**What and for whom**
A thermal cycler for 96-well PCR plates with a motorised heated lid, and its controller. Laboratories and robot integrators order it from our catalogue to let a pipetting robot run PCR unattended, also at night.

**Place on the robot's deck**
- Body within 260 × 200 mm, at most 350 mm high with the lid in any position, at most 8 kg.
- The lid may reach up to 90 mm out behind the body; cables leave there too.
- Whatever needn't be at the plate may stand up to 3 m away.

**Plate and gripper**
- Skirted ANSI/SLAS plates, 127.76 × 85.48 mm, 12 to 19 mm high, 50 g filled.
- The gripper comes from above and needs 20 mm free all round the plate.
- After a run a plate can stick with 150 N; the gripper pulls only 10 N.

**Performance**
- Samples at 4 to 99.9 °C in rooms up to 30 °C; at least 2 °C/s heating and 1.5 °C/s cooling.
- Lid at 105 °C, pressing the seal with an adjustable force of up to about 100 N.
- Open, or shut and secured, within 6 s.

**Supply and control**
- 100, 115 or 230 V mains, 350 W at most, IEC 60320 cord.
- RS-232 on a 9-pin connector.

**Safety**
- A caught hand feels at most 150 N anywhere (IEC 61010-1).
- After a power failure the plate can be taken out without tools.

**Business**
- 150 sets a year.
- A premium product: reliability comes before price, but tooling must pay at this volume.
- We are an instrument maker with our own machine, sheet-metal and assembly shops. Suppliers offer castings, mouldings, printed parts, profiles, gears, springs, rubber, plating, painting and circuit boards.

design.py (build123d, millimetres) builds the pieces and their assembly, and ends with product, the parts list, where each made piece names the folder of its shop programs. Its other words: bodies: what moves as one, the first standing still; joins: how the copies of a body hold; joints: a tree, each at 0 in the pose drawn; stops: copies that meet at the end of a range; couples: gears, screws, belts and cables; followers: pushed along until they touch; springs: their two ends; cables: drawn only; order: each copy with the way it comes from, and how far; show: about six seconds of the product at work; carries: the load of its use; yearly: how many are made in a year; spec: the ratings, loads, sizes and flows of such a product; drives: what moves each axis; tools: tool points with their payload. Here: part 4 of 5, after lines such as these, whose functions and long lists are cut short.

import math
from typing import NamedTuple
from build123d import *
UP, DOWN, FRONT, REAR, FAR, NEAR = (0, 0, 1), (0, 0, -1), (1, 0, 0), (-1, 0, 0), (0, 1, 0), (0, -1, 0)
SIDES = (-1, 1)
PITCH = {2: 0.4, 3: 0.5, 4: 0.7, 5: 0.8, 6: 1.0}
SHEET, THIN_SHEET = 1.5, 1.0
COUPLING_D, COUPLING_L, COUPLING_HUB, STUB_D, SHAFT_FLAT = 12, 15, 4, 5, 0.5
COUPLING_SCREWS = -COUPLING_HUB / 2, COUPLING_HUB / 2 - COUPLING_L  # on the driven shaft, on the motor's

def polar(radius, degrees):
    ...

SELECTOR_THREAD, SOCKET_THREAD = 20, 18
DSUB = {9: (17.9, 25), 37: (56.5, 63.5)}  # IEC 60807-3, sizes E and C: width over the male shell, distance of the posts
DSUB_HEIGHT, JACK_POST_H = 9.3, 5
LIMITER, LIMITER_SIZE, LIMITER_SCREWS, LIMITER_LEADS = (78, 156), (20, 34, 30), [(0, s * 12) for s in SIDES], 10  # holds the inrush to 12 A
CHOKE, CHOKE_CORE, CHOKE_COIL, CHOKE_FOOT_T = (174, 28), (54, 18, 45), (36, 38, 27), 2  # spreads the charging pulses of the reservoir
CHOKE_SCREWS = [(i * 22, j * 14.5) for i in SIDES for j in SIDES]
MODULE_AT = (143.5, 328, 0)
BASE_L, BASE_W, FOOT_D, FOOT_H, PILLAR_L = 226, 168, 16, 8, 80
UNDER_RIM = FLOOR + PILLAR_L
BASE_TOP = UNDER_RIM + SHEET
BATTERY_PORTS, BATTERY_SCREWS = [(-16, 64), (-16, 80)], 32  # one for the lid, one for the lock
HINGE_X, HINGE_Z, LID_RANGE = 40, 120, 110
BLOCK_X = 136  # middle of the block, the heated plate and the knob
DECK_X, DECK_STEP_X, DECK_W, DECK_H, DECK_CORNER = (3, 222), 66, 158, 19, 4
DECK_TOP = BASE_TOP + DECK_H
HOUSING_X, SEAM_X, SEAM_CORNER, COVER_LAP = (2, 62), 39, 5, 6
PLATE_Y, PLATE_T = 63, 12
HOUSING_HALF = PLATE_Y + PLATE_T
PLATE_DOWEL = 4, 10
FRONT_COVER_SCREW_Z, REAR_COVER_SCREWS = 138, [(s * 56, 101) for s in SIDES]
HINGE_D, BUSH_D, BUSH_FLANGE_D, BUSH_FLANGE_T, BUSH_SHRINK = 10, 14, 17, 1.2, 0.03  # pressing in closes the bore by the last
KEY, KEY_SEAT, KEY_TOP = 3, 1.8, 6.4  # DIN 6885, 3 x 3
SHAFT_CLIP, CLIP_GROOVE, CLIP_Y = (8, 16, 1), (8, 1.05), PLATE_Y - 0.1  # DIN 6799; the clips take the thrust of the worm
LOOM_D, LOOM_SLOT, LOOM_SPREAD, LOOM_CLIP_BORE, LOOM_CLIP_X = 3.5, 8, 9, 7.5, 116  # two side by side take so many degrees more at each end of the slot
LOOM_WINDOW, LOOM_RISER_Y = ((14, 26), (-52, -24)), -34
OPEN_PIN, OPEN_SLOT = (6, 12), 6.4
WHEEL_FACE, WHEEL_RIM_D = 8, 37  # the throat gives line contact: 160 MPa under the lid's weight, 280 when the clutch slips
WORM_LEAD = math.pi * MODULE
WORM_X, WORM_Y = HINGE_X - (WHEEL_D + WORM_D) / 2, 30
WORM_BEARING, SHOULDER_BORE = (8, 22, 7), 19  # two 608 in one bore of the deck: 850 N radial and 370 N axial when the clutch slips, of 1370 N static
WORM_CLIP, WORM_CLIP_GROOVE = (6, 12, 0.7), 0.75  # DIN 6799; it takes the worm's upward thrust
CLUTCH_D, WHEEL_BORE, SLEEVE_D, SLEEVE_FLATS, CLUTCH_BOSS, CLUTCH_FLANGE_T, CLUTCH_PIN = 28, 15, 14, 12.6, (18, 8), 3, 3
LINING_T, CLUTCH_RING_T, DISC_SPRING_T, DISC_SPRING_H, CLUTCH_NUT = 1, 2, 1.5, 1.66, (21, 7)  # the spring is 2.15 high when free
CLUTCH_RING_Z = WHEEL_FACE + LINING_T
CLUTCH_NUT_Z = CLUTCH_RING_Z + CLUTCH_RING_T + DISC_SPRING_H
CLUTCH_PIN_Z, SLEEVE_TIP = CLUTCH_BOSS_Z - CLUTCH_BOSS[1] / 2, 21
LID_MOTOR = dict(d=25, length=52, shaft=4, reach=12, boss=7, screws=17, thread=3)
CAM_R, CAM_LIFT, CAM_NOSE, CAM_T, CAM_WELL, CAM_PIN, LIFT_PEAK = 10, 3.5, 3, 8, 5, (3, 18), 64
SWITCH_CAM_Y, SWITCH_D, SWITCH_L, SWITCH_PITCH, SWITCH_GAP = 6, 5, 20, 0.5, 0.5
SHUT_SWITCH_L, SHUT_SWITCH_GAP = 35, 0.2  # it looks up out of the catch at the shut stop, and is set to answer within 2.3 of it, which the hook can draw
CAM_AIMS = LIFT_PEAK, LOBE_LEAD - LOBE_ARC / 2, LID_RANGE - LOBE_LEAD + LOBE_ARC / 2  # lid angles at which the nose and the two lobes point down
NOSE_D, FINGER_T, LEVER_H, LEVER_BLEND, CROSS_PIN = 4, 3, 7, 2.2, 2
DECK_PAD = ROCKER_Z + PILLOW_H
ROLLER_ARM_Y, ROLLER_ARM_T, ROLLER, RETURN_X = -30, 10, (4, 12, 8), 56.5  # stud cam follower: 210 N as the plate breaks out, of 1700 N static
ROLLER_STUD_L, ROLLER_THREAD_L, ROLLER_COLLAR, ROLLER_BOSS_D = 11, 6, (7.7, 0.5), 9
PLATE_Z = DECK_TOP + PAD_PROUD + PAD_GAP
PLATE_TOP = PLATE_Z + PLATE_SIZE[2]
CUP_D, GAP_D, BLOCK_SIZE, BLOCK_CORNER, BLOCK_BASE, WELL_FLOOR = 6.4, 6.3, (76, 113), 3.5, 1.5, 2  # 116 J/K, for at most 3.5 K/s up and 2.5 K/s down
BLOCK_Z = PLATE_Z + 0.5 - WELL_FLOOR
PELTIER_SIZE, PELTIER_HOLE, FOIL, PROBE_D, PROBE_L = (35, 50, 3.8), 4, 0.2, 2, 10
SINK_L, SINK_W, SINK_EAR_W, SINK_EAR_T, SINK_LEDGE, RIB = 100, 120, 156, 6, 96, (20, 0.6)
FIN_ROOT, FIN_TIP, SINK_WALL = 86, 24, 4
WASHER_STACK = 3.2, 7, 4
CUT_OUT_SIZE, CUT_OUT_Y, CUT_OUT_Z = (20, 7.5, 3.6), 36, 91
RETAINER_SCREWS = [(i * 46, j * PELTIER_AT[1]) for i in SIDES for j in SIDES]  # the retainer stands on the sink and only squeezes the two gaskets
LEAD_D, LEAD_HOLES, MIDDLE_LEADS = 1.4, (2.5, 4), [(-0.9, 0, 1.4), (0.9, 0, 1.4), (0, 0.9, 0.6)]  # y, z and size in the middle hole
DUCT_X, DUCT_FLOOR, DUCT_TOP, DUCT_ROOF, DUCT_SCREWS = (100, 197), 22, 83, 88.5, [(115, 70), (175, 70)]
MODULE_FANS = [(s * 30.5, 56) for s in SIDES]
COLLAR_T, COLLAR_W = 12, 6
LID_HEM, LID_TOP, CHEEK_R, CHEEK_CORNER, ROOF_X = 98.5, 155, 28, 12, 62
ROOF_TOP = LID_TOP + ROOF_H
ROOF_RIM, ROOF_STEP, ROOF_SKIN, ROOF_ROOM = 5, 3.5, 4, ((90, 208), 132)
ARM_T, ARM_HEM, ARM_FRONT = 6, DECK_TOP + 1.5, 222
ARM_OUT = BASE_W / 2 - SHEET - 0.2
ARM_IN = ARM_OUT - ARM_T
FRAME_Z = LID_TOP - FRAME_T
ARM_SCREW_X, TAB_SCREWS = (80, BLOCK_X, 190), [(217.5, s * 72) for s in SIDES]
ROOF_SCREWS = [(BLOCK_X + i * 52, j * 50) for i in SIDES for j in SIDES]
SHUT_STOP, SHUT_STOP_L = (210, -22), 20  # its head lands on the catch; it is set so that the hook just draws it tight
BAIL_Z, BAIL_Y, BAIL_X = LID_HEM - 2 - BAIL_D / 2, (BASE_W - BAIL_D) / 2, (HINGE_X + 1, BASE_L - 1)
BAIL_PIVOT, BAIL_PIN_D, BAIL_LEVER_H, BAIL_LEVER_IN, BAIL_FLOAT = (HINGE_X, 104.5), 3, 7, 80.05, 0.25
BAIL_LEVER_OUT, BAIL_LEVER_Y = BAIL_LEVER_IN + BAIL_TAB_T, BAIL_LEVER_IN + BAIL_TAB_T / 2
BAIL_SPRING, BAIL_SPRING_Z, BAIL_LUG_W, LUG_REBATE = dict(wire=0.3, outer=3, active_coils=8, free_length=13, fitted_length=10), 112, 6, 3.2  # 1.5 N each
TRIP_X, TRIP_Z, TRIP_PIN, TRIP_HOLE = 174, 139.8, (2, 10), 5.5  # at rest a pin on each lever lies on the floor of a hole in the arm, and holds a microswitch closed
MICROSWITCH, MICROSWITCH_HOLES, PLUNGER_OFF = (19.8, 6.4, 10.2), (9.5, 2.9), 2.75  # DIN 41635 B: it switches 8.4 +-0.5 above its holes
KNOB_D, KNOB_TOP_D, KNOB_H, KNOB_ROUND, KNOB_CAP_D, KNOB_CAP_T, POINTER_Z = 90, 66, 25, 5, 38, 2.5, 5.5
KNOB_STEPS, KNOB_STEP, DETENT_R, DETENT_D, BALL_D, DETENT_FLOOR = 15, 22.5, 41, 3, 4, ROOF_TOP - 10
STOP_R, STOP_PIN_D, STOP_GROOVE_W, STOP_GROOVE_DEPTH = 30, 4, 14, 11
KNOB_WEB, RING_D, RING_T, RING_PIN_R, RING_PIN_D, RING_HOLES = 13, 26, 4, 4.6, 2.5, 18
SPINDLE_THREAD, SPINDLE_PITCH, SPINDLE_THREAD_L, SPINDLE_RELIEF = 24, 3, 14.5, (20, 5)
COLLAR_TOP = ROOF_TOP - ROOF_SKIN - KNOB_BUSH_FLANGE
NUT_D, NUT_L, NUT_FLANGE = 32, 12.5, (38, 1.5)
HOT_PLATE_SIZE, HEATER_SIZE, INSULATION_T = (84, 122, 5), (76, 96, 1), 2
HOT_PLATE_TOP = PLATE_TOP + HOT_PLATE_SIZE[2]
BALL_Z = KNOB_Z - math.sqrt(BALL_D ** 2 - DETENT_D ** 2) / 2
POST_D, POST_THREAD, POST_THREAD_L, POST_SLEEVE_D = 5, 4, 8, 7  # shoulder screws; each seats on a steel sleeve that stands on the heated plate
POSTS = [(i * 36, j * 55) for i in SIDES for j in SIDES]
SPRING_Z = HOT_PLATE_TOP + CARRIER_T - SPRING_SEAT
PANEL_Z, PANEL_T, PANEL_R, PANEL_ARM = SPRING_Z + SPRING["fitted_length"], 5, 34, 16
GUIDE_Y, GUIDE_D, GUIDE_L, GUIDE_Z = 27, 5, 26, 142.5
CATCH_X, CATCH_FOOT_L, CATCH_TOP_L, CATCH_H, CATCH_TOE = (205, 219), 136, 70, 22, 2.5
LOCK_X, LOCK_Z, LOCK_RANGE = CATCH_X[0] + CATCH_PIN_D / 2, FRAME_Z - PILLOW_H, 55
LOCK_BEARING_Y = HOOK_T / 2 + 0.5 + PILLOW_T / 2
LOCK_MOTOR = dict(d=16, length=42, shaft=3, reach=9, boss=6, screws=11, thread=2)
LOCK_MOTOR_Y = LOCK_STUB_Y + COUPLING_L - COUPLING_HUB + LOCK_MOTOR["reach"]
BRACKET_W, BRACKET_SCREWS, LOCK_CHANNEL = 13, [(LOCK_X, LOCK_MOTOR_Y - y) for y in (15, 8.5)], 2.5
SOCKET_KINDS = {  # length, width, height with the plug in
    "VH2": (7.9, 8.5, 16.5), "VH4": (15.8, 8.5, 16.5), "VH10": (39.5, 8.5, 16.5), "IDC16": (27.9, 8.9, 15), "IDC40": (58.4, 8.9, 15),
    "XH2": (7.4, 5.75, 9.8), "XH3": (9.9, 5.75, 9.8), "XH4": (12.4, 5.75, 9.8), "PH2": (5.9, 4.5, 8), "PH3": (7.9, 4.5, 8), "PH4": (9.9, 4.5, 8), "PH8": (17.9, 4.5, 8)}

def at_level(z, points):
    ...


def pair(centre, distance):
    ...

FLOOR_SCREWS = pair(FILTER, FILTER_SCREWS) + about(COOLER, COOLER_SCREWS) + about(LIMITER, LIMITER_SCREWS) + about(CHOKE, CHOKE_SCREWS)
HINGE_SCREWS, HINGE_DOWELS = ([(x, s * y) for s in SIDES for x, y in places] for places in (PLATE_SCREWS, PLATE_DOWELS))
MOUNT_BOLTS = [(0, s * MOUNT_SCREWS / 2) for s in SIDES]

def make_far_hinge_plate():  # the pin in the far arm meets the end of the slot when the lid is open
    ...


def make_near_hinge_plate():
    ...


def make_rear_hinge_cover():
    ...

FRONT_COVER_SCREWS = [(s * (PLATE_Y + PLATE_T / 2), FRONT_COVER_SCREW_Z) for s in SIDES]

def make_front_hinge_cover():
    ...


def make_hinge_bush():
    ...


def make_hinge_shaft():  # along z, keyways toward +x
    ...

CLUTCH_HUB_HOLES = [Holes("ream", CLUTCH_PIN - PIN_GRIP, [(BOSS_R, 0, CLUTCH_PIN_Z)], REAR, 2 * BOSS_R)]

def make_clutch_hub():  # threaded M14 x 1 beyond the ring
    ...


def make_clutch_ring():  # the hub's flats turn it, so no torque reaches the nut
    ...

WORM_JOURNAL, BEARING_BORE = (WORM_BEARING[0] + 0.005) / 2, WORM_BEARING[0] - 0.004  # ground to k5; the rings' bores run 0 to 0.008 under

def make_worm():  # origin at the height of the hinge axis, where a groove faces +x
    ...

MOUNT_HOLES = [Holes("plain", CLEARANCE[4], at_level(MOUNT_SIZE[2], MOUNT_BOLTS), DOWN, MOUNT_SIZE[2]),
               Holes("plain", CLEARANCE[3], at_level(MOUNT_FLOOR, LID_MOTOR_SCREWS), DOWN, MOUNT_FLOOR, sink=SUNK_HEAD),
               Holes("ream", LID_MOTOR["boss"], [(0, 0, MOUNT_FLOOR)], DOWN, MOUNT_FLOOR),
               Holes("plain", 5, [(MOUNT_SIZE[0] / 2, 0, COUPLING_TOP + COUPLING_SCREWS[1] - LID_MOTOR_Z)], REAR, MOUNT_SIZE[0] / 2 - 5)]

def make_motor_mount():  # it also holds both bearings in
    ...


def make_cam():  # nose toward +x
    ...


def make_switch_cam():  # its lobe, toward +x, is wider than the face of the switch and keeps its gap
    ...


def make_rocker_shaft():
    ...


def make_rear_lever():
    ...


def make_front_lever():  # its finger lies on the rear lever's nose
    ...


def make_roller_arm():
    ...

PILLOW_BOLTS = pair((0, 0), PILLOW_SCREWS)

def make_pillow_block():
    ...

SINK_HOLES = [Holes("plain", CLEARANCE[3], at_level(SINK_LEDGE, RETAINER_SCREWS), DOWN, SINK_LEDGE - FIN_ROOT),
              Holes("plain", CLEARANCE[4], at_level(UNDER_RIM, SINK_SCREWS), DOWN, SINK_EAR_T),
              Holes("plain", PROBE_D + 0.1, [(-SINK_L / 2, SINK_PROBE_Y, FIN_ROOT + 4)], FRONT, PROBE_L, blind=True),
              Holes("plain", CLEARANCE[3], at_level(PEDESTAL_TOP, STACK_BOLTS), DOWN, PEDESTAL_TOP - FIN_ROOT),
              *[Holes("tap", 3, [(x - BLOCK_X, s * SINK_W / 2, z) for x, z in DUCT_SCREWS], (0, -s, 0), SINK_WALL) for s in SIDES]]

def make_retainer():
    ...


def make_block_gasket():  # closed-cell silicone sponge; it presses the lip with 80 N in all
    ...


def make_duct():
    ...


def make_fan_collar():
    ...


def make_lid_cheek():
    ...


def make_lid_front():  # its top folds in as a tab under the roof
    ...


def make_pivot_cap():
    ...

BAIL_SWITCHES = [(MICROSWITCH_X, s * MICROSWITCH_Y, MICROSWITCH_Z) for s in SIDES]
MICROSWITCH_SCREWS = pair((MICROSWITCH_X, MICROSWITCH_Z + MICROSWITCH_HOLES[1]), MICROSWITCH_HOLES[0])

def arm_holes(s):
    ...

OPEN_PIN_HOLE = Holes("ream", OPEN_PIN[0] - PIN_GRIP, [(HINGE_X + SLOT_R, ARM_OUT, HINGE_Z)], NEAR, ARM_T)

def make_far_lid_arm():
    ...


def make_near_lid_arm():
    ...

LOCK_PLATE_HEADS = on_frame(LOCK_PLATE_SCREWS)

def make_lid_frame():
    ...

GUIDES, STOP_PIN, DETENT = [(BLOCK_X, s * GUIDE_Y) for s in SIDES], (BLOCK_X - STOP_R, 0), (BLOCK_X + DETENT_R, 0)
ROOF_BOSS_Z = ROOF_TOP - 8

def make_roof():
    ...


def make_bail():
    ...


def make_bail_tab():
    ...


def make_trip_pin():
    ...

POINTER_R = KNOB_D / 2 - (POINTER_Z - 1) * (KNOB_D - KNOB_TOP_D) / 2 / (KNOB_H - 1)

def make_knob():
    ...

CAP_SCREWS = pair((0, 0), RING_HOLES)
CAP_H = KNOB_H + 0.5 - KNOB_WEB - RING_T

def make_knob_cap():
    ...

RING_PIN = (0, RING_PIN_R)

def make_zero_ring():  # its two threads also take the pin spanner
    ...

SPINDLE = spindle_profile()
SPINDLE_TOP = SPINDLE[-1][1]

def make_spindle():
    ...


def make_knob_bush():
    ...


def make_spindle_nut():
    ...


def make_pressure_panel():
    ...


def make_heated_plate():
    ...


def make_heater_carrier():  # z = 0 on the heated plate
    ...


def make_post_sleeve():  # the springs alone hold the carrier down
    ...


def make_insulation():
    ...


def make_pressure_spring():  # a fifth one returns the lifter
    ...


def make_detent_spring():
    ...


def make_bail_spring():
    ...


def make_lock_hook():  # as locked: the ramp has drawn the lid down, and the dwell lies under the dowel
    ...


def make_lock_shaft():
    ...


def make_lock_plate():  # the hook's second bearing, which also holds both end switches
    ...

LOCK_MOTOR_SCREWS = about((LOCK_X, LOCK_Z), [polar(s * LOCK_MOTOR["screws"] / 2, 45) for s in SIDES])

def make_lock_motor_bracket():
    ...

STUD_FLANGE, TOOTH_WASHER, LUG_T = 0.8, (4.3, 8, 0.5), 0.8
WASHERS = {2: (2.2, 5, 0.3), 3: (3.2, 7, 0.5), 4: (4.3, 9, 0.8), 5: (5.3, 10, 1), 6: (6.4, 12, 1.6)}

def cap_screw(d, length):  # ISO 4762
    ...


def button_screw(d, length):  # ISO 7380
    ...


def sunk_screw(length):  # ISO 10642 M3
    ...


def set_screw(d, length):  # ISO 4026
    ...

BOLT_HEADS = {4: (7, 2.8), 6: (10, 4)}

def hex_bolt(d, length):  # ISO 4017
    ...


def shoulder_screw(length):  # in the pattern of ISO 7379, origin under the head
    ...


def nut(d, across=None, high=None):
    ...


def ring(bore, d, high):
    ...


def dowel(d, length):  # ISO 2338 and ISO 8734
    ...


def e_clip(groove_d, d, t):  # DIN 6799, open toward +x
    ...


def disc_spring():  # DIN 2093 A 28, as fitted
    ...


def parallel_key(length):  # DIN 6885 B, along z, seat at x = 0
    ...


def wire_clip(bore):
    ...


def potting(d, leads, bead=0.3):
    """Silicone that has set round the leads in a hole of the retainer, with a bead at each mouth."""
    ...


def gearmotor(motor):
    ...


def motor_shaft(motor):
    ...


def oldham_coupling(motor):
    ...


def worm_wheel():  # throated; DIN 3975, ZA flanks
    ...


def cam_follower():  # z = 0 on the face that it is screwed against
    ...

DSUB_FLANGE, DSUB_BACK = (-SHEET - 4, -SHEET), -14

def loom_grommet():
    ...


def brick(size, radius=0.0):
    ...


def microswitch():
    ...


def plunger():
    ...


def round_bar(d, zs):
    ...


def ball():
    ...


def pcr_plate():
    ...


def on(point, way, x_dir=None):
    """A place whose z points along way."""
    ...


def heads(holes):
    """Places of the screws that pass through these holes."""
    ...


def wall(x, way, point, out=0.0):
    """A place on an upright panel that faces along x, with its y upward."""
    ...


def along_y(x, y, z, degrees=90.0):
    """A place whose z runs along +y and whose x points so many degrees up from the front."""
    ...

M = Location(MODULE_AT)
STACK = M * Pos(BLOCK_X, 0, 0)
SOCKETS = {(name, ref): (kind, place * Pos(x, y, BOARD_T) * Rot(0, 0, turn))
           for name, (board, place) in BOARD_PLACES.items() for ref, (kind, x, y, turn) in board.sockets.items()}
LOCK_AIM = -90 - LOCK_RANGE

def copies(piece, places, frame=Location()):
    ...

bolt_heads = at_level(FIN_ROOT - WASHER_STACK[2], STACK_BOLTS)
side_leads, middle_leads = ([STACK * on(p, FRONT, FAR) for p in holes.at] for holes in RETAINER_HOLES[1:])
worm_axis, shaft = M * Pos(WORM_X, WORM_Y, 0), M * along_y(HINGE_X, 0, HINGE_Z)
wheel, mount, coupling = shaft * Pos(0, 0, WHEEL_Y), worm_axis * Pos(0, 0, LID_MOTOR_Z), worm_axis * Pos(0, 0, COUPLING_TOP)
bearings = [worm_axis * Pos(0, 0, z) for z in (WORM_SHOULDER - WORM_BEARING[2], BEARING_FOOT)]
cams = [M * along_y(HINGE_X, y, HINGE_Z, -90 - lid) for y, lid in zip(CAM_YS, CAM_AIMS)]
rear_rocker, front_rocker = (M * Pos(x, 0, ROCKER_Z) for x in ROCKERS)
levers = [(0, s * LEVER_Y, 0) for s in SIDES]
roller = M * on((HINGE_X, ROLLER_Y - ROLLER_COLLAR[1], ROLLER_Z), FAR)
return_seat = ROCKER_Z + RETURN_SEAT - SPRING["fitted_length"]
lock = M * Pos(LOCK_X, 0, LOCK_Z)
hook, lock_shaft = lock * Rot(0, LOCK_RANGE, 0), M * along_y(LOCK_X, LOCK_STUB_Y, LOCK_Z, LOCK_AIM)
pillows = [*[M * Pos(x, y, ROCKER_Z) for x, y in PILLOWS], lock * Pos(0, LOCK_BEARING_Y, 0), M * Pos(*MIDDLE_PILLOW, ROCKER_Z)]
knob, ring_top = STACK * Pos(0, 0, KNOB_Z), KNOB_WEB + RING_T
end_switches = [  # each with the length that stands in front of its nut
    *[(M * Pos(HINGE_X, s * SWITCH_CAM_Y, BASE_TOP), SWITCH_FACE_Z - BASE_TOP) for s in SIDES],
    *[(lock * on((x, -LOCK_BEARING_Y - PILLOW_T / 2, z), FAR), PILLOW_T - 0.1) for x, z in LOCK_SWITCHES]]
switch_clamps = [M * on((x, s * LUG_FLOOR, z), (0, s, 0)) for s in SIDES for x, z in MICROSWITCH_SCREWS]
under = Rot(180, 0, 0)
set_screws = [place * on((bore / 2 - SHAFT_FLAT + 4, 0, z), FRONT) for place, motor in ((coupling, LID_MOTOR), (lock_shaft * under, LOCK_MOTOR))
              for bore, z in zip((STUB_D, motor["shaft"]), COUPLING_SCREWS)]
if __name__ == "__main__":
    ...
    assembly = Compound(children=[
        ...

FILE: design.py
        STACK * on(SINK_HOLES[2].at[0], FRONT) * round_bar(PROBE_D, (0, PROBE_L)),  # Sink thermistor-1
        STACK * Pos(0, 0, BLOCK_Z + BLOCK_BASE) * make_block_gasket(),  # Block gasket-1
        STACK * make_retainer(),  # Retainer-1
        *copies(potting(LEAD_HOLES[0], [(0, 0, LEAD_D)]), side_leads),  # Side potting
        middle_leads[0] * potting(LEAD_HOLES[1], MIDDLE_LEADS),  # Middle potting-1
        *copies(brick(CUT_OUT_SIZE, 1), [wall(-SINK_L / 2, REAR, (s * CUT_OUT_Y, CUT_OUT_Z)) for s in SIDES], STACK),  # Sink cut-out
        *copies(cap_screw(3, 16), [on(p, DOWN) for p in at_level(FIN_ROOT, RETAINER_SCREWS)], STACK),  # Retainer screw
        *copies(ring(*WASHER_STACK), bolt_heads, STACK),  # Spring washers
        *copies(cap_screw(3, 35), [on(p, DOWN) for p in bolt_heads], STACK),  # Stack bolt
        M * make_duct(),  # Duct-1
        M * wall(BASE_L - SHEET - COLLAR_T, FRONT, (0, MODULE_FANS[0][1])) * make_fan_collar(),  # Fan collar-1
        *copies(button_screw(3, 5), [on((x, s * (SINK_W / 2 + THIN_SHEET), z), (0, s, 0)) for s in SIDES for x, z in DUCT_SCREWS], M),  # Duct screw
        STACK * Pos(0, 0, PLATE_Z) * pcr_plate(),  # PCR plate-1
        *copies(make_rocker_shaft(), [rear_rocker, front_rocker]),  # Rocker shaft
        *copies(make_rear_lever(), levers, rear_rocker),  # Rear lever
        *copies(make_front_lever(), levers, front_rocker * Rot(0, 0, 180)),  # Front lever
        rear_rocker * Pos(0, ROLLER_ARM_Y, 0) * make_roller_arm(),  # Roller arm-1
        *copies(dowel(CROSS_PIN, 10), [p * Pos(0, 0, -5) for p in (*[r * Pos(*p) for r in (rear_rocker, front_rocker * Rot(0, 0, 180)) for p in levers], rear_rocker * Pos(0, ROLLER_ARM_Y, 0), hook)]),  # Cross pin
        roller * cam_follower(),  # Roller-1
        *copies(make_pillow_block(), pillows),  # Pillow block
        *copies(cap_screw(3, 10), [p * on((x, y, 0), DOWN) for p in pillows for x, y in PILLOW_BOLTS]),  # Pillow screw
        M * on((RETURN_X, ROLLER_ARM_Y, return_seat - WASHERS[5][2]), DOWN) * shoulder_screw(25),  # Return post-1
        M * Pos(RETURN_X, ROLLER_ARM_Y, return_seat - WASHERS[5][2]) * ring(*WASHERS[5]),  # Return washer-1
        *copies(make_pressure_spring(), [*[STACK * Pos(x, y, SPRING_Z) for x, y in POSTS], M * Pos(RETURN_X, ROLLER_ARM_Y, return_seat)]),  # Pressure spring
        *copies(ring(13, *WORM_BEARING[1:]), bearings),  # Worm bearing outer
        *copies(ring(BEARING_BORE, 12.5, WORM_BEARING[2]), bearings),  # Worm bearing inner
        worm_axis * Pos(0, 0, HINGE_Z) * make_worm(),  # Worm-1
        bearings[1] * under * e_clip(*WORM_CLIP),  # Worm clip-1
        coupling * oldham_coupling(LID_MOTOR),  # Coupling-1
        *copies(set_screw(3, 4), set_screws),  # Motor set screw
        mount * make_motor_mount(),  # Motor mount-1
        *copies(cap_screw(4, 35), [on((x, y, 0), DOWN) for x, y in MOUNT_BOLTS], mount),  # Mount screw
        mount * gearmotor(LID_MOTOR),  # Lid motor-1
        mount * motor_shaft(LID_MOTOR),  # Lid motor shaft-1
        *copies(sunk_screw(6), heads(MOUNT_HOLES[1]), mount),  # Lid motor screw
        *copies(round_bar(SWITCH_D, (-SWITCH_L, 0)), [p * Pos(0, 0, ahead) for p, ahead in end_switches]),  # End switch
        *copies(nut(SWITCH_D, 8, 2.7), [*[p * under for p, _ in end_switches], M * Pos(*SHUT_STOP, DECK_PAD) * under]),  # Switch nut
        M * Pos(*SHUT_STOP, DECK_TOP + CATCH_H - SHUT_SWITCH_GAP) * round_bar(SWITCH_D, (-SHUT_SWITCH_L, 0)),  # Shut switch-1
        M * make_near_hinge_plate(),  # Near hinge plate-1
        M * make_far_hinge_plate(),  # Far hinge plate-1
        M * Pos(0, -PLATE_Y, 0) * loom_grommet(),  # Loom grommet-1
        *copies(wire_clip(LOOM_CLIP_BORE), [on((LOOM_CLIP_X, -ARM_IN, HINGE_Z), FAR, FRONT), on((LOOM_WINDOW[0][0], LOOM_RISER_Y, BASE_TOP + DECK_H / 2), FRONT, UP)], M),  # Loom clip
        *copies(dowel(*PLATE_DOWEL), at_level(BASE_TOP, HINGE_DOWELS), M),  # Hinge dowel
        *copies(cap_screw(4, 16), [on((x, y, UNDER_RIM), DOWN) for x, y in HINGE_SCREWS], M),  # Hinge screw
        *copies(make_hinge_bush(), [on((HINGE_X, s * HOUSING_HALF, HINGE_Z), (0, -s, 0)) for s in SIDES], M),  # Hinge bush
        M * make_front_hinge_cover(),  # Front hinge cover-1
        M * make_rear_hinge_cover(),  # Rear hinge cover-1
        *copies(button_screw(3, 6), [*[on((HOUSING_X[1], y, z), FRONT) for y, z in FRONT_COVER_SCREWS], *[on((HOUSING_X[0], y, z), REAR) for y, z in REAR_COVER_SCREWS]], M),  # Housing screw
        shaft * make_hinge_shaft(),  # Hinge shaft-1
        *copies(parallel_key(ARM_T), [(HINGE_D / 2 - KEY_SEAT, 0, s * (ARM_OUT - ARM_T / 2)) for s in SIDES], shaft),  # Arm key
        *copies(e_clip(*SHAFT_CLIP), [on((HINGE_X, s * CLIP_Y, HINGE_Z), (0, -s, 0), FRONT) for s in SIDES], M),  # Shaft clip
        wheel * make_clutch_hub(),  # Clutch hub-1
        wheel * on(CLUTCH_HUB_HOLES[0].at[0], REAR) * dowel(CLUTCH_PIN, CLUTCH_BOSS[0]),  # Clutch pin-1
        *copies(ring(WHEEL_BORE + 0.2, CLUTCH_D, LINING_T), [(0, 0, -LINING_T), (0, 0, WHEEL_FACE)], wheel),  # Clutch lining
        wheel * worm_wheel(),  # Worm wheel-1
        wheel * Pos(0, 0, CLUTCH_RING_Z) * make_clutch_ring(),  # Clutch ring-1
        wheel * Pos(0, 0, CLUTCH_RING_Z + CLUTCH_RING_T) * disc_spring(),  # Clutch spring-1
        wheel * Pos(0, 0, CLUTCH_NUT_Z) * nut(SLEEVE_D, *CLUTCH_NUT),  # Clutch nut-1
        cams[0] * make_cam(),  # Cam-1
        *copies(make_switch_cam(), cams[1:]),  # Switch cam
        *copies(dowel(*CAM_PIN), [c * on((0, CAM_PIN[1] / 2, 0), NEAR) for c in cams]),  # Cam pin
        M * make_near_lid_arm(),  # Near lid arm-1
        M * make_far_lid_arm(),  # Far lid arm-1
        M * on(OPEN_PIN_HOLE.at[0], NEAR) * dowel(*OPEN_PIN),  # Open stop-1
        *copies(sunk_screw(12), [p for s in SIDES for p in heads(arm_holes(s)[1])], M),  # Arm screw
        M * make_lid_frame(),  # Lid frame-1
        M * on((*SHUT_STOP, DECK_TOP + CATCH_H + BOLT_HEADS[4][1]), DOWN) * hex_bolt(4, SHUT_STOP_L),  # Shut stop-1

        M * Pos(*SHUT_STOP, FRAME_Z) * under * nut(4, 7, 2),  # Stop nut-1
        M * make_lid_front(),  # Lid front-1
        *copies(make_lid_cheek(), [(0, s * (BASE_W - SHEET) / 2, 0) for s in SIDES], M),  # Lid cheek
        *copies(button_screw(3, 6), at_level(LID_TOP, TAB_SCREWS) + at_level(LID_TOP + SHEET, BRACKET_SCREWS), M),  # Frame screw
        *copies(make_pivot_cap(), [on((HINGE_X, s * BASE_W / 2, HINGE_Z), (0, s, 0)) for s in SIDES], M),  # Pivot cap
        M * Pos(0, 0, BAIL_Z) * make_bail(),  # Bail-1
        *copies(make_bail_tab(), [(0, s * BAIL_LEVER_Y, 0) for s in SIDES], M),  # Bail tab
        *copies(dowel(BAIL_PIN_D, ARM_T), [on((BAIL_PIVOT[0], s * ARM_OUT, BAIL_PIVOT[1]), (0, -s, 0)) for s in SIDES], M),  # Bail pivot
        *copies(make_bail_spring(), [(BLOCK_X, s * BAIL_LEVER_Y, BAIL_SPRING_Z) for s in SIDES], M),  # Bail spring
        *copies(make_trip_pin(), [on((TRIP_X, s * BAIL_LEVER_OUT, TRIP_Z), (0, -s, 0)) for s in SIDES], M),  # Trip pin
        *copies(microswitch(), BAIL_SWITCHES, M),  # Bail switch
        *copies(plunger(), BAIL_SWITCHES, M),  # Bail plunger
        *copies(cap_screw(2, 12), [on((x, s * (ARM_IN - MICROSWITCH[1]), z), (0, -s, 0)) for s in SIDES for x, z in MICROSWITCH_SCREWS], M),  # Switch screw
        *copies(ring(*WASHERS[2]), switch_clamps),  # Clamp washer
        *copies(nut(2), [p * Pos(0, 0, WASHERS[2][2]) for p in switch_clamps]),  # Clamp nut
        M * make_lock_motor_bracket(),  # Lock motor bracket-1
        lock * on((0, LOCK_MOTOR_Y, 0), NEAR, (1, 0, -1)) * gearmotor(LOCK_MOTOR),  # Lock motor-1
        M * along_y(LOCK_X, LOCK_MOTOR_Y, LOCK_Z, LOCK_AIM) * under * motor_shaft(LOCK_MOTOR),  # Lock motor shaft-1
        *copies(cap_screw(2, 5), [on((x, LOCK_MOTOR_Y - SHEET, z), NEAR) for x, z in LOCK_MOTOR_SCREWS], M),  # Lock motor screw
        lock_shaft * under * oldham_coupling(LOCK_MOTOR),  # Lock coupling-1
        lock_shaft * make_lock_shaft(),  # Lock shaft-1
        hook * make_lock_hook(),  # Lock hook-1
        lock * Pos(0, -LOCK_BEARING_Y, 0) * make_lock_plate(),  # Lock plate-1
        *copies(sunk_screw(12), LOCK_PLATE_HEADS, M),  # Lock plate screw
        M * make_roof(),  # Roof-1
        *copies(button_screw(4, 16), [on((x, y, FRAME_Z), DOWN) for x, y in ROOF_SCREWS], M),  # Roof screw
        STACK * Pos(0, 0, ROOF_TOP - ROOF_SKIN) * make_knob_bush(),  # Knob bush-1
        *copies(dowel(GUIDE_D, GUIDE_L), at_level(GUIDE_Z, GUIDES), M),  # Guide pin
        M * Pos(*STOP_PIN, ROOF_BOSS_Z) * dowel(STOP_PIN_D, 16),  # Stop pin-1
        M * Pos(*DETENT, DETENT_FLOOR) * make_detent_spring(),  # Detent spring-1
        M * Pos(*DETENT, BALL_Z) * ball(),  # Detent ball-1
        knob * make_knob(),  # Knob-1
        knob * on((POINTER_R + 1, 0, POINTER_Z), FRONT) * set_screw(3, 6),  # Pointer-1
        STACK * Pos(0, 0, COLLAR_TOP) * make_spindle(),  # Spindle-1
        STACK * Pos(*RING_PIN, COLLAR_TOP + SPINDLE_TOP - 4) * dowel(RING_PIN_D, 8),  # Ring pin-1
        knob * Pos(0, 0, KNOB_WEB) * make_zero_ring(),  # Zero ring-1
        knob * Pos(0, 0, ring_top) * cap_screw(4, 12),  # Zero screw-1
        knob * Pos(0, 0, ring_top) * make_knob_cap(),  # Knob cap-1
        *copies(sunk_screw(12), at_level(ring_top + CAP_H, CAP_SCREWS), knob),  # Cap screw
        STACK * Pos(0, 0, PANEL_Z) * make_pressure_panel(),  # Pressure panel-1
        STACK * Pos(0, 0, PANEL_Z + PANEL_T) * under * make_spindle_nut(),  # Spindle nut-1
        *copies(shoulder_screw(PANEL_Z + PANEL_T - SPRING_Z), at_level(PANEL_Z + PANEL_T, POSTS), STACK),  # Spring post
        *copies(make_post_sleeve(), at_level(HOT_PLATE_TOP, POSTS), STACK),  # Post sleeve
        STACK * Pos(0, 0, HOT_PLATE_TOP) * make_heater_carrier(),  # Heater carrier-1
        STACK * Pos(0, 0, HOT_PLATE_TOP + HEATER_SIZE[2]) * make_insulation(),  # Insulation-1
        STACK * Pos(0, 0, HOT_PLATE_TOP) * brick(HEATER_SIZE, 3),  # Lid heater-1
        STACK * Pos(0, 0, PLATE_TOP) * make_heated_plate(),  # Heated plate-1
    ])


# ---------------------------------------------------------------- The product
RED, BLACK, ALLOY, BLACK_PLASTIC, STEEL = "#d8222e paint", "black anodised", "aluminium 6061-T6", "black plastic", "zinc steel"
TOUGH = "alloy steel 42CrMo4"  # bought quenched and tempered
SHEET_ALLOY, SHEET_STEEL, STAINLESS, BRONZE, FREE_CUTTING, ACETAL = "aluminium 5052-H32", "steel DC01", "stainless steel 304", "phosphor bronze", "free-cutting steel 11SMnPb30", "acetal (POM)"
MADE = {
    "Tray": (SHEET_STEEL, RED), "Cover": (SHEET_ALLOY, RED), "Rectifier cooler": ("aluminium 6063-T6", "aluminium"),
    "Power board": ("FR4", "green plastic"), "Processor board": ("FR4", "green plastic"), "Junction board": ("FR4", "green plastic"), "Lid board": ("FR4", "green plastic"),
    "Chassis": (SHEET_STEEL, RED), "Rear panel": (SHEET_STEEL, RED), "Base shell": (SHEET_STEEL, RED), "Deck": (ALLOY, BLACK), "Catch": (ALLOY, BLACK), "Keeper": (SHEET_STEEL, "blackened steel"),
    "Heat sink": ("aluminium 6063-T6", "aluminium"), "Sink gasket": ("foam", "grey rubber"), "Block gasket": ("foam", "grey rubber"), "Sample block": (ALLOY, "gold"),
    "Retainer": ("phenolic laminate", BLACK_PLASTIC), "Duct": (SHEET_ALLOY, "aluminium"), "Fin pack": ("aluminium 1050-H14", "aluminium"), "Baffle": ("foam", "grey rubber"), "Fan collar": ("foam", "grey rubber"),
    "Rocker shaft": (TOUGH, "nickel"), "Rear lever": ("stainless steel 303", "stainless steel"), "Front lever": ("stainless steel 303", "stainless steel"),
    "Roller arm": ("aluminium 7075-T6", "aluminium"), "Pillow block": (ACETAL, BLACK_PLASTIC), "Pressure spring": ("spring steel", "steel"), "Detent spring": ("spring steel", "steel"),
    "Worm": (TOUGH, "steel"), "Motor mount": (ALLOY, "aluminium"),
    "Near hinge plate": (ALLOY, BLACK), "Far hinge plate": (ALLOY, BLACK), "Hinge bush": (BRONZE, "bronze"),
    "Front hinge cover": (SHEET_STEEL, "#2b2b2e paint"), "Rear hinge cover": (SHEET_STEEL, "#2b2b2e paint"),
    "Hinge shaft": (TOUGH, "nickel"), "Clutch hub": (FREE_CUTTING, "blackened steel"), "Clutch ring": (STAINLESS, "stainless steel"),
    "Cam": (TOUGH, "blackened steel"), "Switch cam": (FREE_CUTTING, "blackened steel"),
    "Near lid arm": (ALLOY, BLACK), "Far lid arm": (ALLOY, BLACK), "Lid frame": (ALLOY, BLACK), "Lid front": (SHEET_ALLOY, RED), "Lid cheek": (SHEET_ALLOY, RED), "Pivot cap": (ACETAL, "white plastic"),
    "Bail": (STAINLESS, "stainless steel"), "Bail tab": (STAINLESS, "stainless steel"), "Bail spring": ("spring steel", "steel"), "Trip pin": ("stainless steel 303", "stainless steel"),
    "Lock motor bracket": (SHEET_STEEL, STEEL), "Lock shaft": ("stainless steel 303", "stainless steel"),
    "Lock hook": ("case-hardening steel 16MnCr5", "blackened steel"), "Lock plate": (BRONZE, "bronze"), "Roof": (ALLOY, RED), "Knob bush": (BRONZE, "bronze"), "Knob": (ALLOY, RED),
    "Spindle": (FREE_CUTTING, "blackened steel"), "Zero ring": ("stainless steel 303", "stainless steel"), "Knob cap": (ACETAL, "white plastic"), "Pressure panel": (ALLOY, BLACK),
    "Spindle nut": (BRONZE, "bronze"), "Post sleeve": ("stainless steel 303", "stainless steel"), "Heater carrier": ("phenolic laminate", BLACK_PLASTIC), "Insulation": ("felt", "grey felt"), "Heated plate": (ALLOY, BLACK)}
PATCHED = "with thread lock patch DIN 267-28"  # screws that clamp only one sheet stretch too little to stay tight; the polyamide patch holds them, and goes in several times
STANDARD = {  # set screws, shoulder screws, the cam follower, the clutch nut and all screws of lid, lifter, motors and fans go in with medium thread locker
    "Cover nut": "CLINCH M3", "Foot nut": "CLINCH M4", "Foot screw": "ISO7380 M4x8", "Standoff": "STANDOFF M3x8", "Earth stud": "STUD M4x12", "Earth nut": "ISO4032 M4",
    "Inlet nut": "ISO4032 M3", "Floor screw": f"ISO7380 M3x8 {PATCHED}", "Filter nut": "ISO4032 M3", "Transformer bolt": "ISO4017 M6x70",
    "Transformer washer": "ISO7089 M6", "Transformer nut": "ISO4032 M6", "Rectifier screw": "ISO4762 M4x20", "Fan screw": "ISO7380 M3x30", "Fan nut": "ISO4032 M3",
    "Board screw": "ISO7380 M3x6", "Lid board screw": "ISO7380 M3x12", "Contact screw": "ISO7380 M3x5", "Chassis screw": "ISO7380 M4x10", "Catch pin": "ISO2338 4x16",
    "Keeper screw": "ISO7380 M3x6", "Catch screw": "ISO4762 M4x16", "Sink screw": "ISO4762 M4x16", "Shaft clip": "DIN6799 8", "Clutch pin": "ISO2338 3x18", "Clutch nut": "ISO4035 M14x1",
    "Retainer screw": "ISO4762 M3x16", "Duct screw": f"ISO7380 M3x5 {PATCHED}", "Clamp washer": "ISO7089 M2", "Clamp nut": "ISO4032 M2",
    "Pillow screw": "ISO4762 M3x10", "Return washer": "ISO7089 M5", "Worm bearing outer": "BEARING 608", "Worm bearing inner": "BEARING 608", "Worm clip": "DIN6799 6",
    "Motor set screw": "ISO4026 M3x4", "Mount screw": "ISO4762 M4x35", "Lid motor screw": "ISO10642 M3x6", "Switch nut": "ISO4035 M5x0.5", "Hinge screw": "ISO4762 M4x16",
    "Cam pin": "ISO2338 3x18", "Arm screw": "ISO10642 M3x12", "Frame screw": "ISO7380 M3x6", "Lock motor screw": "ISO4762 M2x5",
    "Lock plate screw": "ISO10642 M3x12", "Roof screw": "ISO7380 M4x16", "Guide pin": "ISO2338 5x26", "Stop pin": "ISO2338 4x16", "Detent ball": "BALL 4",
    "Ring pin": "ISO2338 2.5x8", "Zero screw": "ISO4762 M4x12", "Panel nut": "CLINCH M3", "Panel screw": f"ISO7380 M3x6 {PATCHED}", "Hinge dowel": "ISO2338 4x10",
    "Open stop": "ISO2338 6x12", "Shut stop": "ISO4017 M4x20", "Stop nut": "ISO4035 M4", "Bail pivot": "ISO2338 3x6", "Switch screw": "ISO4762 M2x12"}


def thread(male, d, zs, places=((0, 0),), pitch=None):
    return [{"male": male, "d": d, "pitch": pitch or PITCH[d], "from": [x, y, zs[0]], "to": [x, y, zs[1]]} for x, y in places]


def unit(name, finish, material, grams, threads=None):
    return {"bought": name, "finish": finish, "material": material, "grams": grams, **({"threads": threads} if threads else {})}


def motor_threads(motor):
    return thread(False, motor["thread"], (0, -4), [(0, s * motor["screws"] / 2) for s in SIDES])


def coupling_unit(motor, finish):
    threads = [{"male": False, "d": 3, "pitch": PITCH[3], "from": [COUPLING_D / 2, 0, z], "to": [bore / 2, 0, z]} for bore, z in zip((STUB_D, motor["shaft"]), COUPLING_SCREWS)]
    return unit(f"flexible Oldham coupling {COUPLING_D} x {COUPLING_L}, bores {STUB_D} and {motor['shaft']}, 1 Nm", finish, "aluminium", 3, threads)


def post_threads(length):
    return thread(True, POST_THREAD, (-length, -length - POST_THREAD_L))


LID_GEARMOTOR, LOCK_GEARMOTOR = "planetary gear motor 25 mm, 12 V 8 W, 170 rpm, 0.3 Nm", "planetary gear motor 16 mm, 12 V 2 W, 10 rpm, 0.6 Nm"
BAIL_SWITCH = "subminiature microswitch DIN 41635 B with leads, pin plunger 0.25 N, 30 V 0.1 A"
FAN, CONTACT_METAL = "brushless fan motor 60 x 60 x 25, 12 V 4 W", "brass"
BOUGHT = {
    "Cover screw": {"bought": f"ISO7380 M3x6 {PATCHED}", "finish": "blackened steel"}, "Housing screw": {"bought": f"ISO7380 M3x6 {PATCHED}", "finish": "blackened steel"},
    "Pointer": {"bought": "ISO4026 M3x6", "finish": "blackened steel"}, "Cap screw": {"bought": "ISO10642 M3x12", "finish": "white paint"},
    "Inlet screw": {"bought": "ISO10642 M3x10", "finish": STEEL}, "Stack bolt": {"bought": "ISO4762 M3x35", "finish": "stainless steel"},  # stainless leaks little heat
    "Controller foot": unit("screw-on rubber foot 20 x 13", "black rubber", "rubber", 4), "Module foot": unit("screw-on rubber foot 16 x 8", "black rubber", "rubber", 2),
    "Earth lug": unit("crimp ring terminal M4", "tin", CONTACT_METAL, 1), "Tooth washer": unit("toothed lock washer DIN 6797 A 4.3", STEEL, "steel", 0.1),
    "Cover stud": unit("weld stud ISO 13918 PT M4 x 10", "aluminium", SHEET_ALLOY, 0.4, thread(True, 4, (STUD_FLANGE, 10))),
    "Wire clip": unit("self-adhesive wire clip 5 mm", "white plastic", "PA6", 0.3), "Loom clip": unit("self-adhesive wire clip 7.5 mm", BLACK_PLASTIC, "PA6", 0.5),
    "Mains inlet": unit("IEC 60320 C14 inlet 250 V 10 A with two slow fuses T2A (T4A at 100 and 115 V)", BLACK_PLASTIC, "PA6", 18),
    "Mains plug": unit("IEC 60320 C13 connector of the mains cord", BLACK_PLASTIC, "PVC", 30),
    "Voltage selector": unit("rotary voltage selector 100/115/230 V 6 A", BLACK_PLASTIC, "PA6", 14, thread(True, SELECTOR_THREAD, (0, -10), pitch=1)),
    "Selector nut": unit("panel nut M20x1", BLACK_PLASTIC, "PA6", 1, thread(False, SELECTOR_THREAD, (0, 3), pitch=1)),
    "Mains switch": {"bought": "SWITCH rocker", "finish": BLACK_PLASTIC},
    "Serial port": unit("D-sub DE-9 male, RS-232, threaded flange", "nickel", "steel", 7, thread(False, 3, DSUB_FLANGE, pair((0, 0), DSUB[9][1]))),
    "Signal port": unit("D-sub DC-37 female for ribbon cable, threaded flange", "nickel", "steel", 16, thread(False, 3, DSUB_FLANGE, pair((0, 0), DSUB[37][1]))),
    "Jack post": unit("D-sub jack post", "nickel", CONTACT_METAL, 1, thread(True, 3, (0, -5)) + thread(False, 3, (JACK_POST_H, 0.7))),
    "Signal plug": unit("D-sub DC-37 male plug in a metallised hood with thumb screws", "#d9d5c3 plastic", "ABS", 50, thread(True, 3, (JACK_POST_H, 1.3), pair((0, 0), DSUB[37][1]))),
    "Signal sleeve": unit("cable sleeve 14 x 23", "#3c3d45 rubber", "rubber", 3), "Power sleeve": unit("cable sleeve 13 x 38", "black rubber", "rubber", 4),
    "Power socket": unit("push-pull panel socket size 3, 10 poles, 8 A", "chrome", CONTACT_METAL, 30, thread(True, SOCKET_THREAD, (0, -10), pitch=1)),
    "Socket nut": unit("panel nut M18x1", "nickel", CONTACT_METAL, 4, thread(False, SOCKET_THREAD, (0, 3), pitch=1)),
    "Power plug": unit("push-pull plug size 3, 10 poles, 8 A", "chrome", CONTACT_METAL, 45),
    "Line filter": unit("mains line filter 250 V 6 A with earth tab", "tin", "steel", 70),
    "Inrush limiter": unit("inrush current limiter, NTC 22 ohm 250 V 5 A, in a ceramic holder with leads", "white ceramic", "ceramic", 25, thread(False, 3, (0, 8), LIMITER_SCREWS)),
    "Choke": unit("smoothing choke EI 54, 0.8 mH 13 A, with leads", "steel", "steel", 400, thread(False, 3, (0, CHOKE_FOOT_T), CHOKE_SCREWS)),
    "Foot bush": unit("flanged steel spacer bush 4.3 x 6.5 x 3", STEEL, "steel", 0.7),
    "Receptacle": unit("insulated push-on receptacle 6.3 x 0.8", "white plastic", "PA6", 0.8),
    "Loom grommet": unit("grommet strip 12 x 0.5, self-adhesive", BLACK_PLASTIC, "PA6", 0.5),
    "Transformer": unit("toroidal transformer 100/115/230 V to 24 V 330 VA with thermal fuse, potted centre", "light grey plastic", "steel", 2700),
    "Rectifier": unit("bridge rectifier KBPC2502, 200 V 25 A", BLACK_PLASTIC, "aluminium", 25),
    "Fan frame": unit(FAN, BLACK_PLASTIC, "PBT-GF30", 50), "Fan rotor": unit(FAN, BLACK_PLASTIC, "PBT-GF30", 20),
    "Board spacer": unit("nylon spacer 6 x 3.2 x 5", "white plastic", "PA6", 0.1),
    **{f"Connector {kind}": unit(f"keyed board connector {kind} with its plug", "grey plastic" if "IDC" in kind else "white plastic", "PA6", round(math.prod(size) / 1000, 1)) for kind, size in SOCKET_KINDS.items()},
    "Battery contacts": unit("panel plate with two contact studs for a 9 V block", BLACK_PLASTIC, "PA6", 4, thread(False, 3, (-SHEET, -SHEET - 4), pair((0, 0), BATTERY_SCREWS))),
    "Pillar": unit("hexagon spacer M4 x 80, male and female", STEEL, "steel", 26, thread(False, 4, (0, 10)) + thread(True, 4, (PILLAR_L, PILLAR_L + 8))),
    "Graphite foil": unit("graphite thermal pad 35 x 50 x 0.2 with a middle hole, adhesive on one side", "dark grey plastic", "graphite", 0.5),
    "Peltier module": unit("thermal-cycling Peltier module 35 x 50 with a middle hole, 24 V 5 A", "white ceramic", "ceramic", 26),
    "Sink cut-out": unit("bimetal thermal cut-out 80 C, 10 A", "white ceramic", "ceramic", 1.2),
    "Block fuse": unit("thermal fuse 133 C, 5 A", "white ceramic", "ceramic", 0.4),
    "Bail switch": unit(BAIL_SWITCH, BLACK_PLASTIC, "PBT-GF30", 1.8), "Bail plunger": unit(BAIL_SWITCH, "red plastic", "PBT-GF30", 0.02),
    "Side potting": unit("RTV silicone potting", "grey rubber", "silicone", 0.1), "Middle potting": unit("RTV silicone potting, three leads", "grey rubber", "silicone", 0.1),
    "Spring washers": unit("six conical spring washers DIN 6796 M3, set rim to rim", "blackened steel", "spring steel", 0.9),
    "Cross pin": unit("hardened dowel pin ISO 8734 2 x 10", "steel", "bearing steel 100Cr6", 0.25),
    "Coupling": coupling_unit(LID_MOTOR, "aluminium"), "Lock coupling": coupling_unit(LOCK_MOTOR, BLACK),
    "Clutch lining": unit("wet-running carbon friction washer 28 x 15.2 x 1", "dark grey plastic", "bakelite", 0.8),
    "Clutch spring": unit("disc spring DIN 2093 A 28", "blackened steel", "spring steel", 5.4),
    "Block thermistor": unit("thermistor probe NTC 10k, flat", BLACK_PLASTIC, "ceramic", 0.2), "Sink thermistor": unit("thermistor probe NTC 10k, 2 x 10", "stainless steel", "steel", 0.2),
    "PCR plate": unit("skirted 96-well PCR plate, ANSI/SLAS", "#f3e6c4 plastic", "PP", 22),
    "Return post": unit("shoulder screw 5 x 25, M4", "blackened steel", "steel", 6, post_threads(25)),
    "Spring post": unit("shoulder screw 5 x 20, M4", "blackened steel", "steel", 5, post_threads(20)),
    "Lid motor": unit(LID_GEARMOTOR, "steel", "steel", 115, motor_threads(LID_MOTOR)), "Lid motor shaft": unit(LID_GEARMOTOR, "steel", "steel", 1.9),
    "Lock motor": unit(LOCK_GEARMOTOR, "steel", "steel", 38, motor_threads(LOCK_MOTOR)), "Lock motor shaft": unit(LOCK_GEARMOTOR, "steel", "steel", 1),
    "End switch": unit("inductive proximity sensor M5x0.5, range 1.5 mm, 12 V", "stainless steel", "steel", 3, thread(True, SWITCH_D, (-SWITCH_L, 0), pitch=SWITCH_PITCH)),
    "Shut switch": unit("inductive proximity sensor M5x0.5 x 35, flush, range 2.5 mm, 12 V", "stainless steel", "steel", 4, thread(True, SWITCH_D, (-SHUT_SWITCH_L, 0), pitch=SWITCH_PITCH)),
    "Worm wheel": unit("throated bronze worm wheel DIN 3975, module 1, 34 teeth, for a one-start right-hand worm of 12 mm, bore 15 H7", "bronze", BRONZE, 52),
    "Roller": unit("stud cam follower CF 4, needle roller, 12 x 8, M4", "steel", "bearing steel 100Cr6", 7.5, thread(True, ROLLER[0], (ROLLER_THREAD_L - ROLLER_STUD_L, -ROLLER_STUD_L))),
    "Arm key": unit("parallel key DIN 6885 B 3x3x6", "steel", "steel", 0.4),
    "Lid heater": unit("silicone heating mat 32 V 60 W with thermistor and thermal fuse", "orange rubber", "silicone", 12)}
PIECES = {**{name: {"folder": name.lower().replace(" ", "_"), "material": material, "finish": finish} for name, (material, finish) in MADE.items()},
          **{name: {"bought": standard} for name, standard in STANDARD.items()}, **BOUGHT}
PIECES["Spindle"]["threads"] = thread(True, SPINDLE_THREAD, (SPINDLE[0][1], SPINDLE[3][1]), pitch=SPINDLE_PITCH)
PIECES["Clutch hub"]["threads"] = thread(True, SLEEVE_D, (SLEEVE_TIP, CLUTCH_RING_Z + 1), pitch=1)
PIECES["Spindle nut"]["threads"] = thread(False, SPINDLE_THREAD, (-NUT_FLANGE[1], NUT_L - NUT_FLANGE[1]), pitch=SPINDLE_PITCH)


def run(name, first, last=None):
    """Copies first to last, or 1 to first."""
    return [f"{name}-{k}" for k in (range(first, last + 1) if last else range(1, first + 1))]


def one(*names):
    return [f"{name}-1" for name in names]


def module(x, y, z):
    return [x + MODULE_AT[0], y + MODULE_AT[1], z]


def put(what, way=None, travel=30):
    return {"put": [what] if isinstance(what, str) else what, **({"from": list(way), "travel": travel} if way else {})}


def group(name, *steps):
    return {"group": name, "steps": list(steps)}


CONNECTORS = {key: f"Connector {kind}-{sum(k == kind for k, _ in list(SOCKETS.values())[:n + 1])}" for n, (key, (kind, _)) in enumerate(SOCKETS.items())}


def connectors(board):
    return [copy for (name, _), copy in CONNECTORS.items() if name == board]


def board_group(name, way=UP):
    return group(f"{name} board", put(f"{name.capitalize()} board-1"), put(connectors(name), way))


HOOK_WAY = [math.sin(math.radians(LOCK_RANGE)), 0, math.cos(math.radians(LOCK_RANGE))]  # along its cross pin
CAM_PIN_WAYS = [[u, 0, w] for u, w in (polar(1, -lid) for lid in CAM_AIMS)]
CAMS = one("Cam") + run("Switch cam", 2)
ORDER = [
    # controller
    put("Tray-1"), put(run("Cover nut", 5), FAR), put(run("Cover nut", 6, 10), NEAR), put(run("Foot nut", 4), UP),
    put(run("Standoff", 8) + run("Earth stud", 3), DOWN), put(run("Controller foot", 4), DOWN), put(run("Foot bush", 4), DOWN), put(run("Foot screw", 4), DOWN),
    put(run("Tooth washer", 3), UP), put(run("Earth lug", 3), UP), put(run("Earth nut", 3), UP), put(run("Wire clip", 3), UP),
    board_group("power"), put("@power board", UP, 120), board_group("processor"), put("@processor board", UP, 120), put(run("Board screw", 8), UP),
    put(one("Mains inlet", "Voltage selector", "Power socket"), REAR), put(run("Inlet screw", 2), REAR), put(run("Inlet nut", 2) + one("Selector nut", "Socket nut"), FRONT),
    put(one("Serial port", "Signal port"), FRONT), put(run("Jack post", 4), REAR),
    group("controller fan", put(one("Fan frame", "Fan rotor"))), put("@controller fan", REAR, 15), put(run("Fan screw", 4), FRONT, 40), put(run("Fan nut", 4), REAR, 10), put("Mains switch-1", FRONT),
    put(one("Line filter", "Inrush limiter", "Choke", "Rectifier cooler", "Transformer"), UP, 120), put(run("Floor screw", len(FLOOR_SCREWS)), DOWN), put("Transformer bolt-1", DOWN, 80),
    put(run("Filter nut", 2) + run("Receptacle", 5) + one("Transformer washer", "Rectifier"), UP), put(one("Transformer nut", "Rectifier screw"), UP),
    group("cover", put("Cover-1"), *[put(copy, DOWN) for copy in ("Cover stud-1", "Earth lug-4", "Tooth washer-4", "Earth nut-4")]),  # the lug lies on the stud's bare flange
    put("@cover", UP, 120), put(run("Cover screw", 5), NEAR), put(run("Cover screw", 6, 10), FAR),
    group("module",
          # deck with catch, end switches and lifter
          put("Deck-1"), put("Catch-1", UP), put(run("Catch screw", 2), DOWN), put("Catch pin-1", REAR, 10), put("Keeper-1", REAR, 10), put(run("Keeper screw", 2), REAR, 10),
          put(run("Hinge dowel", 4) + ["Loom clip-2"], UP),
          put(run("End switch", 2) + one("Shut switch"), DOWN), put("Switch nut-1", DOWN), put(["Switch nut-2", "Switch nut-5"], DOWN),
          group("rear rocker", put("Rocker shaft-1"), put("Roller arm-1", NEAR, 50), put("Cross pin-5", UP), put("Roller-1", FAR), put("Pillow block-6", FAR, 100),
                put("Pillow block-1", NEAR), put("Pillow block-2", FAR), put("Rear lever-1", NEAR), put("Rear lever-2", FAR), put(run("Cross pin", 2), UP),
                group("front rocker", put("Rocker shaft-2"), put("Pillow block-3", NEAR), put("Pillow block-4", FAR), put("Front lever-1", FAR), put("Front lever-2", NEAR), put(run("Cross pin", 3, 4), UP)),
                put("@front rocker", FRONT, 15)),
          put("@rear rocker", DOWN), put(run("Pillow screw", 8) + run("Pillow screw", 11, 12), DOWN),
          group("return spring", put("Return post-1"), put("Return washer-1", UP, 40), put("Pressure spring-5", UP, 40)), put("@return spring", DOWN),
          group("shell", put("Base shell-1"), put(run("Panel nut", 4, 5), FRONT)), put("@shell", DOWN, 100), put(run("Pillar", 4), DOWN),
          group("thermal stack", put("Heat sink-1"), put(run("Fin pack", 4), DOWN, 70), put(run("Baffle", 2), DOWN, 70),
                put(one("Sink thermistor") + run("Sink cut-out", 2), REAR), put(run("Graphite foil", 4) + one("Sink gasket"), UP), put(run("Peltier module", 4), UP), put(run("Graphite foil", 5, 8), UP),
                group("block", put("Sample block-1"), put(one("Block thermistor") + run("Block fuse", 2), DOWN), put("Block gasket-1", UP)), put("@block", UP),
                put(run("Spring washers", 4), DOWN, 60), put(run("Stack bolt", 4), DOWN, 100),
                put("Retainer-1", UP), put(run("Retainer screw", 4), DOWN, 80), {"put": run("Side potting", 2) + one("Middle potting"), "in_place": "poured"},
                group("duct", put("Duct-1"), put(["Fan frame-2", "Fan rotor-2"], FRONT), put(["Fan frame-3", "Fan rotor-3"], FRONT), put(run("Fan screw", 5, 12), FRONT, 40), put(run("Fan nut", 5, 12), REAR, 10),
                      put("Fan collar-1", FRONT)),
                put("@duct", DOWN, 70), put(run("Duct screw", 2), NEAR), put(run("Duct screw", 3, 4), FAR)),
          put("@thermal stack", DOWN, 120), put(run("Sink screw", 4), DOWN), put("PCR plate-1", UP),
          group("lid",
                put("Lid frame-1"), put("Lock motor bracket-1", UP), put(run("Frame screw", 3, 4), UP),
                {"put": one("Lock motor", "Lock motor shaft"), "path": [[0, 1.8, 0], [0, 0, -30]]}, put(run("Lock motor screw", 2), NEAR, 10),
                group("hook", put("Lock shaft-1"), put("Pillow block-5", NEAR), put("Lock hook-1", NEAR), put("Cross pin-6", HOOK_WAY, 15), put("Lock plate-1", NEAR),
                      put("Lock coupling-1", FAR), put("Motor set screw-3", [-v for v in HOOK_WAY], 10)),
                {"put": ["@hook"], "path": [[0, -8, 0], [0, 0, -30]]}, put(run("Pillow screw", 9, 10), DOWN), put(run("Lock plate screw", 2), UP), put("Motor set screw-4", [-v for v in HOOK_WAY], 10),
                put(run("End switch", 3, 4), NEAR), put("Switch nut-3", NEAR), put("Switch nut-4", NEAR),
                group("stop", put("Shut stop-1"), put("Stop nut-1", UP)), put("@stop", DOWN),
                group("hinge", put("Hinge shaft-1"),
                      group("clutch", put("Clutch hub-1"), *[put(copy, FAR) for copy in ("Clutch lining-1", "Worm wheel-1", "Clutch lining-2", *one("Clutch ring", "Clutch spring", "Clutch nut"))]),
                      put("@clutch", FAR, 80), put("Clutch pin-1", UP),
                      *[step for k in (3, 2, 1) for step in (put(CAMS[k - 1], NEAR, 100), put(f"Cam pin-{k}", CAM_PIN_WAYS[k - 1]))],
                      group("near plate", put("Near hinge plate-1"), put(one("Hinge bush", "Loom grommet"), NEAR)), put("@near plate", NEAR),
                      group("far plate", put("Far hinge plate-1"), put("Hinge bush-2", FAR)), put("@far plate", FAR), put(run("Shaft clip", 2), REAR),
                      put("Front hinge cover-1", (0.6, 0, 0.8), 40), put(run("Housing screw", 2), FRONT), put(run("Arm key", 2), UP), put("Near lid arm-1", NEAR), put("Far lid arm-1", FAR),
                      put("Open stop-1", FAR)),
                put("@hinge", REAR, 170), put(run("Arm screw", 3), NEAR), put(run("Arm screw", 4, 6), FAR),
                group("bail", put("Bail-1"), put(run("Bail tab", 2), UP), put(run("Bail spring", 2), UP)), put("@bail", DOWN, 60),
                put(one("Bail pivot", "Trip pin"), NEAR), put(["Bail pivot-2", "Trip pin-2"], FAR),
                put(one("Bail switch", "Bail plunger", "Loom clip"), FAR), put(run("Switch screw", 2), FAR), put(["Bail switch-2", "Bail plunger-2"], NEAR), put(run("Switch screw", 3, 4), NEAR),
                *[put(run(name, *ends), way) for name in ("Clamp washer", "Clamp nut") for ends, way in (((1, 2), NEAR), ((3, 4), FAR))],
                group("lid shell", put("Lid front-1"), put("Lid cheek-1", NEAR), put("Lid cheek-2", FAR)),
                put("@lid shell", UP, 80), put(run("Frame screw", 2), UP), put("Pivot cap-1", NEAR), put("Pivot cap-2", FAR),
                group("roof", put("Roof-1"), put("Knob bush-1", DOWN), put(run("Guide pin", 2) + one("Stop pin"), UP, 40)), put("@roof", UP), put(run("Roof screw", 4), DOWN),
                put(run("Board spacer", 3), DOWN), board_group("lid", DOWN), put("@lid board", DOWN, 60), put(run("Lid board screw", 3), DOWN),
                group("heater", put("Heated plate-1"), put("Lid heater-1", UP), put("Insulation-1", UP), put("Heater carrier-1", UP), put(run("Post sleeve", 4), UP), put(run("Pressure spring", 4), UP),
                      group("panel", put("Pressure panel-1"), put("Spindle nut-1", UP)), put("@panel", UP), put(run("Spring post", 4), UP, 40), put("Spindle-1", UP), put("Ring pin-1", UP)),
                put("@heater", DOWN, 90), put("Detent spring-1", UP), put("Detent ball-1", UP), put("Knob-1", UP), put("Pointer-1", FRONT),
                put("Zero ring-1", UP), put("Zero screw-1", UP), put("Knob cap-1", UP), put(run("Cap screw", 2), UP)),
          put("@lid", UP, 60), put(run("Hinge screw", 4), DOWN), put("Rear hinge cover-1", REAR, 50), put(run("Housing screw", 3, 4), REAR),
          # the bearings are pressed onto the worm by their inner rings, and the worm then screws itself into the wheel
          group("worm", put("Worm-1"), put(one("Worm bearing outer", "Worm bearing inner"), DOWN), put(["Worm bearing outer-2", "Worm bearing inner-2"], DOWN),
                put("Worm clip-1", REAR, 15), put("Coupling-1", DOWN), put("Motor set screw-1", FRONT, 15)),
          {**put("@worm", DOWN, 40), "lead": WORM_LEAD, "at": module(WORM_X, WORM_Y, HINGE_Z)},
          group("lid motor", put("Motor mount-1"), put(one("Lid motor", "Lid motor shaft"), DOWN), put(run("Lid motor screw", 2), UP)),
          put("@lid motor", DOWN), put(run("Mount screw", 2), DOWN, 40), put("Motor set screw-2", FRONT, 15),
          group("chassis", put("Chassis-1"), put(run("Foot nut", 5, 6), UP), put(run("Panel nut", 3), FRONT), put(run("Standoff", 9, 12), DOWN),
                board_group("junction"), put("@junction board", UP), put(run("Board screw", 9, 12), UP)),
          put("@chassis", DOWN, 90), put(run("Chassis screw", 2) + run("Module foot", 4), DOWN), put(run("Foot bush", 5, 8), DOWN), put(run("Foot screw", 5, 6) + run("Chassis screw", 3, 4), DOWN),
          # all leads are plugged into the junction board through the open rear
          group("rear panel", put("Rear panel-1"), put(["Signal port-2", *run("Battery contacts", 2)], FRONT, 12),
                put(run("Jack post", 5, 6) + run("Contact screw", 4) + ["Power socket-2"], REAR), put("Socket nut-2", FRONT)),
          put("@rear panel", REAR), put(run("Panel screw", 5), REAR)),
    put("@module", UP),
    put(run("Signal plug", 2) + run("Power plug", 2) + one("Mains plug"), REAR), put(run("Signal sleeve", 2) + run("Power sleeve", 2), REAR)]
